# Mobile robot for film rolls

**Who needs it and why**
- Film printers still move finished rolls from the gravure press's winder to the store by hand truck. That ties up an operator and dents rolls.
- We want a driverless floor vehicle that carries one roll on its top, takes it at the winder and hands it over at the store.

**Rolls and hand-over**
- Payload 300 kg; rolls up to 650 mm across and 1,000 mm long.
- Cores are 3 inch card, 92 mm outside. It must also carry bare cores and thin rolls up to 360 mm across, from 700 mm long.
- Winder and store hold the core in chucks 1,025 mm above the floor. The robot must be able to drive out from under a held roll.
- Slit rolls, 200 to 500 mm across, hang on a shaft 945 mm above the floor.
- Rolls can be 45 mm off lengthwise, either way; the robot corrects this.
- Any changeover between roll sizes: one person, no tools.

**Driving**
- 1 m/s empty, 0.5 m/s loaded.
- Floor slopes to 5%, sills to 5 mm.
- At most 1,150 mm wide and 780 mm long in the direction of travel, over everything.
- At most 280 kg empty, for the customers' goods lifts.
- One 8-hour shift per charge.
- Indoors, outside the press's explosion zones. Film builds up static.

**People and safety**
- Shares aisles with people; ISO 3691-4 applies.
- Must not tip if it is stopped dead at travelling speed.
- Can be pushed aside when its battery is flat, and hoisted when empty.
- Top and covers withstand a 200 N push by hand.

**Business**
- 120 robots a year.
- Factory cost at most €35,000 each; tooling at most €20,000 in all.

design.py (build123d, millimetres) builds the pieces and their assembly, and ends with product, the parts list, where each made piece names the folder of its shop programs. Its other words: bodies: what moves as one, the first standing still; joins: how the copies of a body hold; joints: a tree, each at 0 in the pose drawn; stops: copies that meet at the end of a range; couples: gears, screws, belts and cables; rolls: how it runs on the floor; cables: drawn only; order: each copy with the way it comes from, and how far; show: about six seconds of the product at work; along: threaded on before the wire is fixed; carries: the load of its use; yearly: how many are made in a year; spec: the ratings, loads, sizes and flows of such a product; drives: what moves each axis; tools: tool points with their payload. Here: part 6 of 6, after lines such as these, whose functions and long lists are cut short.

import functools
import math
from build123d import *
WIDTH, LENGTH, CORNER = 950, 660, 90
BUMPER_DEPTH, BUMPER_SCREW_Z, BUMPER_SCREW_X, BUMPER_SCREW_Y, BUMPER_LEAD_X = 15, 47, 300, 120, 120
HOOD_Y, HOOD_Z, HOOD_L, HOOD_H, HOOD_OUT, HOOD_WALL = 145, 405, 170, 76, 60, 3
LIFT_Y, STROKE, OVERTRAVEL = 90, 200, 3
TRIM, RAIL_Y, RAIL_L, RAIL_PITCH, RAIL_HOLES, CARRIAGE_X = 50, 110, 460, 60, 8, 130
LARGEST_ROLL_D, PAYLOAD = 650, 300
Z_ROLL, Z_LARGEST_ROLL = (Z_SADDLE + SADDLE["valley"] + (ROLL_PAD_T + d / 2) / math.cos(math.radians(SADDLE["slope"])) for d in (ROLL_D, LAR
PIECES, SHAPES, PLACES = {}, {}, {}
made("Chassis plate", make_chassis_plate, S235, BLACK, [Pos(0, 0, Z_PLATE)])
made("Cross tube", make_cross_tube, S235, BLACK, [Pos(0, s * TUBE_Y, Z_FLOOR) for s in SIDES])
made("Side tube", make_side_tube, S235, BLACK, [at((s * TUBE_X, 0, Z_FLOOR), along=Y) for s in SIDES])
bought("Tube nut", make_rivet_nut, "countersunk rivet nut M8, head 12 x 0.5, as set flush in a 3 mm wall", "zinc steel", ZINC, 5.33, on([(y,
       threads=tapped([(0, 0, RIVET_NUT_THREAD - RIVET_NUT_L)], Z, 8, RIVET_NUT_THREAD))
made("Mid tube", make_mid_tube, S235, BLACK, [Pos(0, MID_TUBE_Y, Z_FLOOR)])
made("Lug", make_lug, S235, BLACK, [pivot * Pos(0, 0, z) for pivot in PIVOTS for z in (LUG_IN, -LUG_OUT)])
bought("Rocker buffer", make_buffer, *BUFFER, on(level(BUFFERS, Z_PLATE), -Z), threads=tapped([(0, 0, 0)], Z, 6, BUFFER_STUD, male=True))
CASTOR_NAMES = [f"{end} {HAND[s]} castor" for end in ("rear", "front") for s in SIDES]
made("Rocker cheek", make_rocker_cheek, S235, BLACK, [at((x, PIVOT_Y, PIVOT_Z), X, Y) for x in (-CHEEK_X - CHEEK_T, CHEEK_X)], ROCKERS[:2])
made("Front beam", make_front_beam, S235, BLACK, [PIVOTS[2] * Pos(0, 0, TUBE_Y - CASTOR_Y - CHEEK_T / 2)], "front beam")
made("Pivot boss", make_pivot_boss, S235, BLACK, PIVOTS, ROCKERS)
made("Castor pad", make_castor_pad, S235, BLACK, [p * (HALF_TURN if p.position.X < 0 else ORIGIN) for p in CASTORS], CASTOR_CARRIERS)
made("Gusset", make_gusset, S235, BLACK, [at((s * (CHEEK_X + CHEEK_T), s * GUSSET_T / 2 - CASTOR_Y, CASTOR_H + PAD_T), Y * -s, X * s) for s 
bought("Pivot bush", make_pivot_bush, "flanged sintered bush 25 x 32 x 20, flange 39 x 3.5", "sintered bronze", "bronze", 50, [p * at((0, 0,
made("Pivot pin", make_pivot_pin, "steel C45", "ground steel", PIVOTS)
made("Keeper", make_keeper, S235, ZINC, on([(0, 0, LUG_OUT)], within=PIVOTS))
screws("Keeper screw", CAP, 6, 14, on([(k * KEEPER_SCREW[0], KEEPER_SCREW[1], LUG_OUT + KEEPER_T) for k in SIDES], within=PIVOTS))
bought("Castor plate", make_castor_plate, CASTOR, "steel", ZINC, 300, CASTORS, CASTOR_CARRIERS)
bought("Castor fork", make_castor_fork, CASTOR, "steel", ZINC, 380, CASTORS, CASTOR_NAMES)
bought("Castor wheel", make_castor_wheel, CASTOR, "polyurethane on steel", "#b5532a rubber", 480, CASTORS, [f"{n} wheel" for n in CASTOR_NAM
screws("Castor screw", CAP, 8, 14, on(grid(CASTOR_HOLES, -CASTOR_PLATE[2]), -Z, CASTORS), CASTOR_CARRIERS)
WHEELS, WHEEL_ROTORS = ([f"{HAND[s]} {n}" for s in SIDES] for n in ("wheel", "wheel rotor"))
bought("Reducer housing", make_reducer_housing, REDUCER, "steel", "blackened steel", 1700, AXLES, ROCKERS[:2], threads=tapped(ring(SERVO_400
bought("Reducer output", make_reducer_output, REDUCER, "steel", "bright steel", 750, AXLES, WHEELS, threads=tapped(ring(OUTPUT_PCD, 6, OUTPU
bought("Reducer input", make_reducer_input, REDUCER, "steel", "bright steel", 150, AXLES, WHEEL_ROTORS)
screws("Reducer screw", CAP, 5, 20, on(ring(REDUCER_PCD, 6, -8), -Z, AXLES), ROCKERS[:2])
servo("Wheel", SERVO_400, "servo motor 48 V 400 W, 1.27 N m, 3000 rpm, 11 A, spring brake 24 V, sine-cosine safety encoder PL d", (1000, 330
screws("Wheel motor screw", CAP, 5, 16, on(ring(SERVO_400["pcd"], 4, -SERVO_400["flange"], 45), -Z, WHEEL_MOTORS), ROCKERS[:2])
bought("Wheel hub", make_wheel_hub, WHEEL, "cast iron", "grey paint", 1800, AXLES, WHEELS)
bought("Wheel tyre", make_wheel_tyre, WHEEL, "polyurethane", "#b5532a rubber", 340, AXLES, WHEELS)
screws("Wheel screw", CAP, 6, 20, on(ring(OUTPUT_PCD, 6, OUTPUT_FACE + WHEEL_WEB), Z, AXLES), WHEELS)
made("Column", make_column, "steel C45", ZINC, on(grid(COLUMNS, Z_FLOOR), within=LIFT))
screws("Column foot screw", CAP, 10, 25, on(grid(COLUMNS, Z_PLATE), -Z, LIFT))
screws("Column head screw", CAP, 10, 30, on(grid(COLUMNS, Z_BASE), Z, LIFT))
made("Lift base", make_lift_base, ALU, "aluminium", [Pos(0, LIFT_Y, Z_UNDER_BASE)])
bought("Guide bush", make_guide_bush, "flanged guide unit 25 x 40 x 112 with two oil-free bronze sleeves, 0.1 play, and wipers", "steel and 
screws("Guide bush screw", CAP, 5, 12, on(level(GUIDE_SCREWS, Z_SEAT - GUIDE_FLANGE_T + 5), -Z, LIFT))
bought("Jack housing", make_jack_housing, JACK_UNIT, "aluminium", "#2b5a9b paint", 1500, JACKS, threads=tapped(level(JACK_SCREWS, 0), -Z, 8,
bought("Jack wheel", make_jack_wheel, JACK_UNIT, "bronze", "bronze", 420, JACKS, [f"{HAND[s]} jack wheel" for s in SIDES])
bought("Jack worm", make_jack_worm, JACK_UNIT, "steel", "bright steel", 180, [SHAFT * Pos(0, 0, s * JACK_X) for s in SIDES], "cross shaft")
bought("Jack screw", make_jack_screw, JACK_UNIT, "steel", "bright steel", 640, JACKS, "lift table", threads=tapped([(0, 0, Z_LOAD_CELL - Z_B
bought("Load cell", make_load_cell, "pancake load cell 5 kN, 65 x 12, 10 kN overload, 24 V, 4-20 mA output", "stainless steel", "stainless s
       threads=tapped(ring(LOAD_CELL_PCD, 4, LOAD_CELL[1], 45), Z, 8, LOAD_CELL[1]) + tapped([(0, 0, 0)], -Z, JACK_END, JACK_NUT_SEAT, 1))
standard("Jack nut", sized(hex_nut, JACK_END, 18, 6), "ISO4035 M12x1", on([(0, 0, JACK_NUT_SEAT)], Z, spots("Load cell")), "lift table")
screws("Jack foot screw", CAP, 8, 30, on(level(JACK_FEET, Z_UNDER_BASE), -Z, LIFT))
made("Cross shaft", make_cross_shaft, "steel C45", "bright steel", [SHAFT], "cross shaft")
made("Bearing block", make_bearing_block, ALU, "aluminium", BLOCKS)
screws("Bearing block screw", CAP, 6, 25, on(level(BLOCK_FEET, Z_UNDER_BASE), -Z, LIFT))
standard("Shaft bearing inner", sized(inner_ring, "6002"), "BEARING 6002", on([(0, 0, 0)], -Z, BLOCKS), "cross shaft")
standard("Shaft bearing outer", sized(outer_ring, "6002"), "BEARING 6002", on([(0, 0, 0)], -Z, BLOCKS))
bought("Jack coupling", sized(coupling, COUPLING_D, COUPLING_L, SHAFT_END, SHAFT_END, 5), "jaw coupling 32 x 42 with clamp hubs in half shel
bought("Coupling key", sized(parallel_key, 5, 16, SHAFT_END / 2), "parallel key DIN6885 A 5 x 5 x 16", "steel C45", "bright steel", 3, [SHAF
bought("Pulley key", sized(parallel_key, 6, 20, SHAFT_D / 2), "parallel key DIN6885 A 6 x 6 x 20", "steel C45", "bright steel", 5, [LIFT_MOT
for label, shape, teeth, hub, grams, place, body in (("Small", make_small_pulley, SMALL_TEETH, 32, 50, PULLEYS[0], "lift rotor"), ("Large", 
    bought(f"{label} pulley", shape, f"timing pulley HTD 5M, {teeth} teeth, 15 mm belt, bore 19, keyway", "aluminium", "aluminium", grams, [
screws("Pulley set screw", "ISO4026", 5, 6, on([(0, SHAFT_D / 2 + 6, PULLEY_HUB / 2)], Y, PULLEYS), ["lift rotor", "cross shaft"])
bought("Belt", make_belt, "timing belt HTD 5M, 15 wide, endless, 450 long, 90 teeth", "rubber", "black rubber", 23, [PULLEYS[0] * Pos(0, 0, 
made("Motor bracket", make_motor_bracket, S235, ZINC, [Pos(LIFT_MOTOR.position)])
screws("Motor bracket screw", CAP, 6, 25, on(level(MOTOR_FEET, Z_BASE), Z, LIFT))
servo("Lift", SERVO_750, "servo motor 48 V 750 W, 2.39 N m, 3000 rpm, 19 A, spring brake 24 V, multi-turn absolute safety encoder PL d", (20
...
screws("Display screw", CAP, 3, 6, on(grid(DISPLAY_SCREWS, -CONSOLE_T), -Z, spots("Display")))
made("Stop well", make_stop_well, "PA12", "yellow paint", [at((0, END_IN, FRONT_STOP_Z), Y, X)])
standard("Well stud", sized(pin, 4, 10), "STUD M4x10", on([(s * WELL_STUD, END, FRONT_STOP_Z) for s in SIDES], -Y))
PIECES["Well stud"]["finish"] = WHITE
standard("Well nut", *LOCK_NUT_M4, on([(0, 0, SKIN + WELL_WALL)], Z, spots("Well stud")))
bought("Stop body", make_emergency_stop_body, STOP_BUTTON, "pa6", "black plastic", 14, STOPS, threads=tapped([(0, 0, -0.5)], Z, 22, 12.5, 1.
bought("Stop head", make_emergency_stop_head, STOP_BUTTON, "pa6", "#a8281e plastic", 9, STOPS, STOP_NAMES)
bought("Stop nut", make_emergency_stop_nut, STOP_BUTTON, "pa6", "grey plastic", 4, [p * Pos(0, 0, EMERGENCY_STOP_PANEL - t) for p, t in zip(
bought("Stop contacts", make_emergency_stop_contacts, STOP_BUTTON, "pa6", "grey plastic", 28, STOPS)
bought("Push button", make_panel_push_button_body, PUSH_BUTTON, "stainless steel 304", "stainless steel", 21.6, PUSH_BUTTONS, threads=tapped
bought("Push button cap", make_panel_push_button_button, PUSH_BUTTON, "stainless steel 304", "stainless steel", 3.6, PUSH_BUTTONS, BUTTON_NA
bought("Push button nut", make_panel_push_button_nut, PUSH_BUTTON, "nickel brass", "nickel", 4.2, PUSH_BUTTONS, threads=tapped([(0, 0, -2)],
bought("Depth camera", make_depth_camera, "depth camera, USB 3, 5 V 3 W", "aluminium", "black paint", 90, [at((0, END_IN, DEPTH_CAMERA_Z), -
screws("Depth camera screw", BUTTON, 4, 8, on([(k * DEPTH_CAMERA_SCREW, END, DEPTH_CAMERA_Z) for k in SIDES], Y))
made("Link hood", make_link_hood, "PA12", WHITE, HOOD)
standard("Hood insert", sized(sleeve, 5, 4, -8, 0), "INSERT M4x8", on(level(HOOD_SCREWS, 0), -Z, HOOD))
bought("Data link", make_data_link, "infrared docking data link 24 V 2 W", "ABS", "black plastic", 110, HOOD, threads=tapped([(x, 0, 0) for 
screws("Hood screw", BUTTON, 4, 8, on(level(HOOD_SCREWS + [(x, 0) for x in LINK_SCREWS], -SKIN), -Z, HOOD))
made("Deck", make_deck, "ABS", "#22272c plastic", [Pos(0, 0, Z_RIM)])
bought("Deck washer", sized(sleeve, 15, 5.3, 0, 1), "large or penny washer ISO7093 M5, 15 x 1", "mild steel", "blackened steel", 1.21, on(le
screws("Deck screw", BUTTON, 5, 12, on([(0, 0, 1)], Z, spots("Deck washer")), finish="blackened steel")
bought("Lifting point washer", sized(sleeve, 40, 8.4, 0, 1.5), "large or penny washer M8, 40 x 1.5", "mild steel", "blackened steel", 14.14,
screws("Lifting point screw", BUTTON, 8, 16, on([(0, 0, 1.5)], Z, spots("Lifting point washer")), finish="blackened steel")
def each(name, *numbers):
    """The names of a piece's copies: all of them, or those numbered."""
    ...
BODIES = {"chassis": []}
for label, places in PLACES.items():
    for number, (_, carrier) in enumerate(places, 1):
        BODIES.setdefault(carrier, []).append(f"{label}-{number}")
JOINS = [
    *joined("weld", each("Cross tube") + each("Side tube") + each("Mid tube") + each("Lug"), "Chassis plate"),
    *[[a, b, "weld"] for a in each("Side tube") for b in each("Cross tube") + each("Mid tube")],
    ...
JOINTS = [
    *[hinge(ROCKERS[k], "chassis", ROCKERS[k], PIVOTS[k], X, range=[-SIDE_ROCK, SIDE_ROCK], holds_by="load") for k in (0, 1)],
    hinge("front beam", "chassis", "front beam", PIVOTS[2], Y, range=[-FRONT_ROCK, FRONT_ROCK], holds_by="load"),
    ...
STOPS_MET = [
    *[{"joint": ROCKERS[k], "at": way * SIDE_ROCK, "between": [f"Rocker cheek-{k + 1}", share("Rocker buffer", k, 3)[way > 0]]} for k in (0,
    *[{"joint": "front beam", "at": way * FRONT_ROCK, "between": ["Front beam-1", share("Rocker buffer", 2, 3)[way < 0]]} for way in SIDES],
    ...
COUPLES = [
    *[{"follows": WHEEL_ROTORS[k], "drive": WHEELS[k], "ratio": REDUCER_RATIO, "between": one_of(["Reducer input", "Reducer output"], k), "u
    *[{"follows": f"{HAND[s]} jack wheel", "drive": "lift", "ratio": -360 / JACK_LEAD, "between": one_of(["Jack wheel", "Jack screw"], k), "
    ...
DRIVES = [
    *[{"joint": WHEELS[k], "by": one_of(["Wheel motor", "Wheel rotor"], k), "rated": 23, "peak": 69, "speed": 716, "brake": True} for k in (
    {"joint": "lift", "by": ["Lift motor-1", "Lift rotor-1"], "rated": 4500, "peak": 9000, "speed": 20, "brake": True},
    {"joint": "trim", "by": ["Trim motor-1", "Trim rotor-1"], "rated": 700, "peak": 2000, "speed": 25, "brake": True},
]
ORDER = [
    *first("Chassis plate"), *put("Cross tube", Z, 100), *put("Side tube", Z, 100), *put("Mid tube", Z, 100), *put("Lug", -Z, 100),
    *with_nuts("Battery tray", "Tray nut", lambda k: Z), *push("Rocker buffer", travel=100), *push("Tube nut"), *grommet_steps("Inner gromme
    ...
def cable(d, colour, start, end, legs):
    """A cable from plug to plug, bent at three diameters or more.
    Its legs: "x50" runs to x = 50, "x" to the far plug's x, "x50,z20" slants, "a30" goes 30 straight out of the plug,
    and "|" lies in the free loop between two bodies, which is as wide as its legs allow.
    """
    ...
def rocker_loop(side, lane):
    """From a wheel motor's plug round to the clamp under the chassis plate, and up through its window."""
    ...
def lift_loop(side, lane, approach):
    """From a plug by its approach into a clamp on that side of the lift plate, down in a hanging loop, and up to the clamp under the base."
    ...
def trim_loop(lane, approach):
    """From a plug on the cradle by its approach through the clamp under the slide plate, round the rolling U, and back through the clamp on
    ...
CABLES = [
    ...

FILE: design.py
    cable(5, "blue", "Converter-1:8", "Signal board-2:1", "x410 z395 x465 y z430 x385 z x"),
    cable(5, "blue", "Converter-1:2", "Signal board-1:1", "x410 z250 y-310 x340 y-210 z215 x-300 z y x"),
    cable(4, "blue", "Converter-1:1", "Release battery-1:2", "x410 z265 y-310 x340 y x z"),
    # motors, encoders and brakes
    cable(9, "orange", "Lift motor-1", "Servo drive-1:2", "z240 y120 x-145 y60 x-340 z x-440 y x"),
    cable(5, "green", "Lift encoder-1", "Servo drive-1:8", "z250 x-330 z315 x-425 y z x"),
    cable(5, "black", "Lift brake-1", "Brake board-1:9", "z250 x-155 y90 z365 y55 x-385 y z x"),
    cable(7, "orange", "Wheel motor-1", "Servo drive-3:2", rocker_loop(-1, 1) + "z230 x-340 y5 z y80 x-460 y x"),
    cable(5, "green", "Wheel encoder-1", "Servo drive-3:8", rocker_loop(-1, -1) + "z250 x-320 z330 x-395 y15 x-435 z y x"),
    cable(5, "black", "Wheel brake-1", "Brake board-1:6", rocker_loop(-1, 0) + "z240 x-330 z315 x-415 z360 y z x"),
    cable(7, "orange", "Wheel motor-2", "Servo drive-4:2", rocker_loop(1, 1) + "z230 y5 x0 z370 y50 x-425 y z x"),
    cable(5, "green", "Wheel encoder-2", "Servo drive-4:8", rocker_loop(1, -1) + "z255 y125 z330 x-300 z y60 x-430 y x"),
    cable(5, "black", "Wheel brake-2", "Brake board-1:7", rocker_loop(1, 0) + "z260 x-310 y105 z420 y70 x-390 z y x"),
    cable(7, "orange", "Trim motor-1", "Servo drive-2:2", lift_loop(-1, 0, "y{lane} x-143,z{row}") + "x-165 z350 y65 x-270 z x-430 y x"),
    cable(5, "green", "Trim encoder-1", "Servo drive-2:8", lift_loop(-1, 1, "y{lane} x-210,z{row}") + "x-145 z360 y50 x-430 z435 y z x"),
    cable(5, "black", "Trim brake-1", "Brake board-1:10", lift_loop(-1, -1, "y{lane} x-186,z{row}") + "x-195 z360 x-270 z y75 x-380 y x"),
    # buses and antennas
    cable(5, "purple", "Controller-1:2", "Servo drive-2:7", "x430 z y50 x270 y-60 x-270 y50 x-415 y x"),
    cable(5, "purple", "Servo drive-2:9", "Servo drive-4:7", "x-415 y x"),
    cable(5, "purple", "Servo drive-4:9", "Servo drive-3:9", "x-415 y-200 z y x"),
    cable(5, "purple", "Servo drive-3:7", "Servo drive-1:9", "x-415 y x"),
    cable(5, "purple", "Battery-1:3", "Controller-1:3", "y-270 x305 z495 x340 y55 x430 y z x"),
    cable(5, "purple", "Controller-1:6", "Signal board-2:6", "x430 z485 y z x"),
    cable(5, "purple", "Signal board-2:7", "Signal board-1:6", "x395 z420 y70 x325 y-220 z545 x-320 y z x"),
    cable(5, "purple", "Junction box-1:6", "Signal board-1:7", lift_loop(1, -1, "z572 y85 y115,z{row} y{lane}") + "x-150 y-35 z350 x-315 z390 y z x"),
    cable(5, "grey", "Controller-1:4", "Brake board-1:4", "x430 z y50 z430 x340 y-60 x-340 y50 x-380 z y x"),
    cable(5, "green", "Controller-1:12", "Router-1:5", "x430 z550 y z x"),
    cable(5, "green", "Scanner-1:1", "Router-1:2", "a18 y140 x-305 z195 y70 x270 z460 x400 y z x"),
    cable(5, "green", "Scanner-2:1", "Router-1:3", "a18 y130 x325 z y75 x410 y x"),
    cable(5, "black", "Depth camera-1", "Controller-1:11", "y240 z480 x340 y60 z x430 y x"),
    cable(5, "black", "Floor camera-1", "Controller-1:10", "y80 x75 z185 x320 z285 x355 y-15 x455 z y x"),
    cable(4, "black", "Data link-1", "Controller-1:5", "x445 z y x"),
    cable(3, "black", "Antenna-1", "Router-1:8", "z570 x-395 y310 x395 y z x"),
    cable(3, "black", "Antenna-2", "Router-1:7", "z555 y z x"),
    # safety circuit
    cable(5, "yellow", "Stop contacts-2:2", "Safety relay-1:20", "x35 y305 z565 x440 y230 z y x"),
    cable(4, "yellow", "Bumper-1", "Safety relay-1:2", "y-90 z165 x75 y60 z195 x330 z270 x440 z245 y z x"),
    cable(4, "yellow", "Bumper-2", "Safety relay-1:3", "y240 z165 x310 y115 z300 y80 x445 y z x"),
    cable(5, "yellow", "Scanner-1:2", "Safety relay-1:5", "a18 y-28 x-345,z165 x-105 y40,z154 z185 x310 z x345 y75 x440 y x"),
    cable(5, "yellow", "Scanner-2:2", "Safety relay-1:4", "a18 y110 x325 z310 y65 x y100 x455 y135 z y x"),
    cable(4, "yellow", "Junction box-1:7", "Safety relay-1:16", lift_loop(1, 0, "z572 y85 y115,z{row} y{lane}") + "x-130 z345 y115 x215 z375 y80 x370 y x440 z x"),
    cable(5, "yellow", "Junction box-1:8", "Safety relay-1:15", lift_loop(1, 1, "z572 y85 y115,z{row} y{lane}") + "x-135 z250 y310 x405 y195 z x440 y x"),
    cable(4, "yellow", "Hand charge socket-1:2", "Safety relay-1:6", "x-445 z165 x-180 y50,z160 x105 z185 x310 z270 x445 z245 y z x"),
    cable(5, "green", "Servo drive-1:5", "Safety relay-1:9", "x-425 y-55 z275 y70 x-5 y115 x170 y55 x440 y z x"),
    cable(5, "green", "Servo drive-3:5", "Safety relay-1:10", "x-415 y-105 z390 y55 x-270 y-60 x335 y70 x460 y z x"),
    cable(5, "green", "Servo drive-4:5", "Safety relay-1:13", "x-425 y-105 z380 y50 x-270 y-60 x330 y55 z x440 y x"),
    cable(4, "yellow", "Safety relay-1:7", "Contactor-1:2", "x445 y195 z245 x395 y305 x-430 y z x"),
    cable(4, "yellow", "Safety relay-1:8", "Contactor-2:2", "x440 y200 z255 y305 x-430 y z x"),
    cable(4, "yellow", "Safety relay-1:11", "Servo drive-1:4", "x450 z y80 x215 y115 x-295 y80 x-420 y45 x-445 y x"),
    cable(4, "yellow", "Servo drive-1:6", "Servo drive-3:4", "x-410 y x"),
    cable(4, "yellow", "Servo drive-3:6", "Servo drive-4:6", "x-410 y-195 x-435 y z x"),
    cable(4, "yellow", "Servo drive-4:4", "Servo drive-2:6", "x-410 y x"),
    cable(5, "yellow", "Safety relay-1:19", "Brake board-1:2", "x440 z310 y230 z265 y305 x-380 y230 z y x"),
    cable(4, "yellow", "Brake board-1:3", "Safety relay-1:12", "x-385 z260 y315 x400 y200 x440 y145 z285 y z x"),
    cable(4, "blue", "Isolator-1:3", "Brake board-1:5", "z460 x-380 y z x"),
    cable(4, "yellow", "Safety relay-1:17", "Controller-1:9", "x440 z450 y z x"),
    # rear shell: all its leads end in its hub, and one slack trunk lets it be drawn off and unplugged
    cable(5, "yellow", "Stop contacts-1", "Loom hub-1:4", "a30 x-110 y x z"),
    cable(5, "green", "Display-1:1", "Loom hub-1:10", "a18 x y z"),
    cable(4, "blue", "Display-1:2", "Loom hub-1:11", "a18 z475 x y z"),
    cable(4, "grey", "Push button-1", "Loom hub-1:5", "a15 x40 y z430 x z"),
    cable(4, "yellow", "Push button-2", "Loom hub-1:9", "a15 z470 x y z"),
    cable(4, "blue", "Push button-3", "Loom hub-1:8", "a15 z485 x y z"),
    cable(4, "black", "Sonar-1", "Loom hub-1:1", "y-285 x y z"),
    cable(4, "black", "Sonar-2", "Loom hub-1:3", "y-280 x115 z475 x-90 y x z"),
    cable(4, "white", "LED strip-2:2", "Loom hub-1:7", "y z255 x-255 z290 x z"),
    cable(4, "white", "LED strip-1:1", "Loom hub-1:12", "y z255 x-105 z290 x z"),
    cable(11, "black", "Loom hub-1:6", "Loom hub-2:1", "z420 x0,y z280 x200 z x"),
    cable(5, "yellow", "Loom hub-2:9", "Safety relay-1:18", "x305 y-255 z430 y-110 z x340 y70 x445 y x"),
    cable(5, "green", "Loom hub-2:12", "Router-1:6", "x305 z x340 y80 x430 y x"),
    cable(4, "blue", "Loom hub-2:4", "Converter-1:5", "x300 y-280 z260 y-305 x415 y z x"),
    cable(4, "grey", "Battery-1:4", "Loom hub-2:11", "y-260 z365 x295 y z x"),
    cable(4, "yellow", "Loom hub-2:8", "Safety relay-1:14", "x305 z300 x340 y60 x455 y100 z y x"),
    cable(4, "blue", "Loom hub-2:7", "Release battery-1:1", "x y z"),
    cable(4, "blue", "Loom hub-2:10", "Brake board-1:1", "x305 y-260 z440 y-60 x-280 y60 z370 x-375 y z x"),
    cable(4, "black", "Loom hub-2:5", "Signal board-1:9", "x295 z555 y-210 x-320 z y x"),
    cable(4, "black", "Loom hub-2:6", "Signal board-2:9", "x305 z480 x340 y65 x385 y z x"),
    cable(4, "white", "Loom hub-2:2", "Signal board-1:2", "x295 z400 x320 y-200 z230 x-320 z255 y z x"),
    cable(4, "white", "Loom hub-2:3", "Signal board-2:2", "x305 y-280 z365 y-250 x335 y50 x385 z y x"),
    # front lamps and sensors
    cable(4, "white", "LED strip-3:2", "Signal board-1:3", "x-445 z295 x-365 y75 x z345 y-225 x-295 y x-320 z x"),
    cable(4, "white", "LED strip-4:1", "Signal board-2:3", "x420 z365 y x380 z x"),
    cable(4, "black", "Sonar-3", "Signal board-1:4", "x-435 z165 y105 x-310 z195 x-335 y-30 z245 y x-295 z340 x-320 z x"),
    cable(4, "black", "Sonar-4", "Signal board-2:4", "x435 z165 x315 y130 z370 y80 x375 y z x"),
    cable(4, "black", "Lift switch-1", "Signal board-2:8", "y80 z345 x380 z420 y z x"),
    cable(4, "black", "Lift switch-2", "Signal board-2:10", "y80 z350 x375 z415 y z x"),
    # lift table and cradle
    cable(4, "black", "Trim switch-1", "Junction box-1:4", "z583 x,y z"),
    cable(4, "black", "Trim switch-2", "Junction box-1:3", "z577 x,y z"),
    cable(4, "yellow", "Cradle edge-1", "Junction box-1:1", trim_loop(-1, "y-40 y-10,z{row} y{lane}") + "z565 x,y z"),
    cable(4, "black", "Roll sensor-1", "Junction box-1:2", trim_loop(1, "z601 y{lane},z{row}") + "z571 x,y z"),
    cable(4, "yellow", "Load cell-1", "Junction box-1:10", "x47 y162 z581 x y z"),
    cable(4, "yellow", "Load cell-2", "Junction box-1:9", "x53 y162 z575 x y z"),
]

product = {
    "name": "Roll handling mobile robot",
    "yearly": 120,
    "pieces": PIECES,
    "bodies": BODIES,
    "joins": JOINS,
    "joints": JOINTS,
    "stops": STOPS_MET,
    "couples": COUPLES,
    "rolls": {"along": [0, -1, 0], "wheels": [[WHEELS[k], f"Wheel tyre-{k + 1}"] for k in (0, 1)] + [[f"{name} wheel", f"Castor wheel-{k + 1}"] for k, name in enumerate(CASTOR_NAMES)]},
    "drives": DRIVES,
    # The tool point is the axis of the largest roll on the saddles, the highest that the payload lies
    "tools": [{"on": "Film roll-1", "at": [0, LIFT_Y, round(Z_LARGEST_ROLL)], "payload_kg": PAYLOAD}],
    "carries": [{"on": each(f"{arm} pad"), "newtons": round(PAYLOAD * 9.81)} for arm in ("Saddle", "Vee")],
    "cables": CABLES,
    "order": ORDER,
    "show": [
        {"move": {"roll": 400}, "seconds": 1.4},
        {"move": {"lift": STROKE}, "seconds": 1.4},
        {"move": {"trim": TRIM}, "seconds": 0.6},
        {"move": {"trim": -TRIM}, "seconds": 0.9},
        {"move": {"trim": 0}, "seconds": 0.5},
        {"move": {"lift": 0}, "seconds": 1.2},
    ],
    "spec": {"grams": 220000, "size": [WIDTH + HOOD_OUT + BUMPER_DEPTH, LENGTH + 2 * BUMPER_DEPTH, None], "volts": 48, "watts": 1900, "run_hours": 8},
}
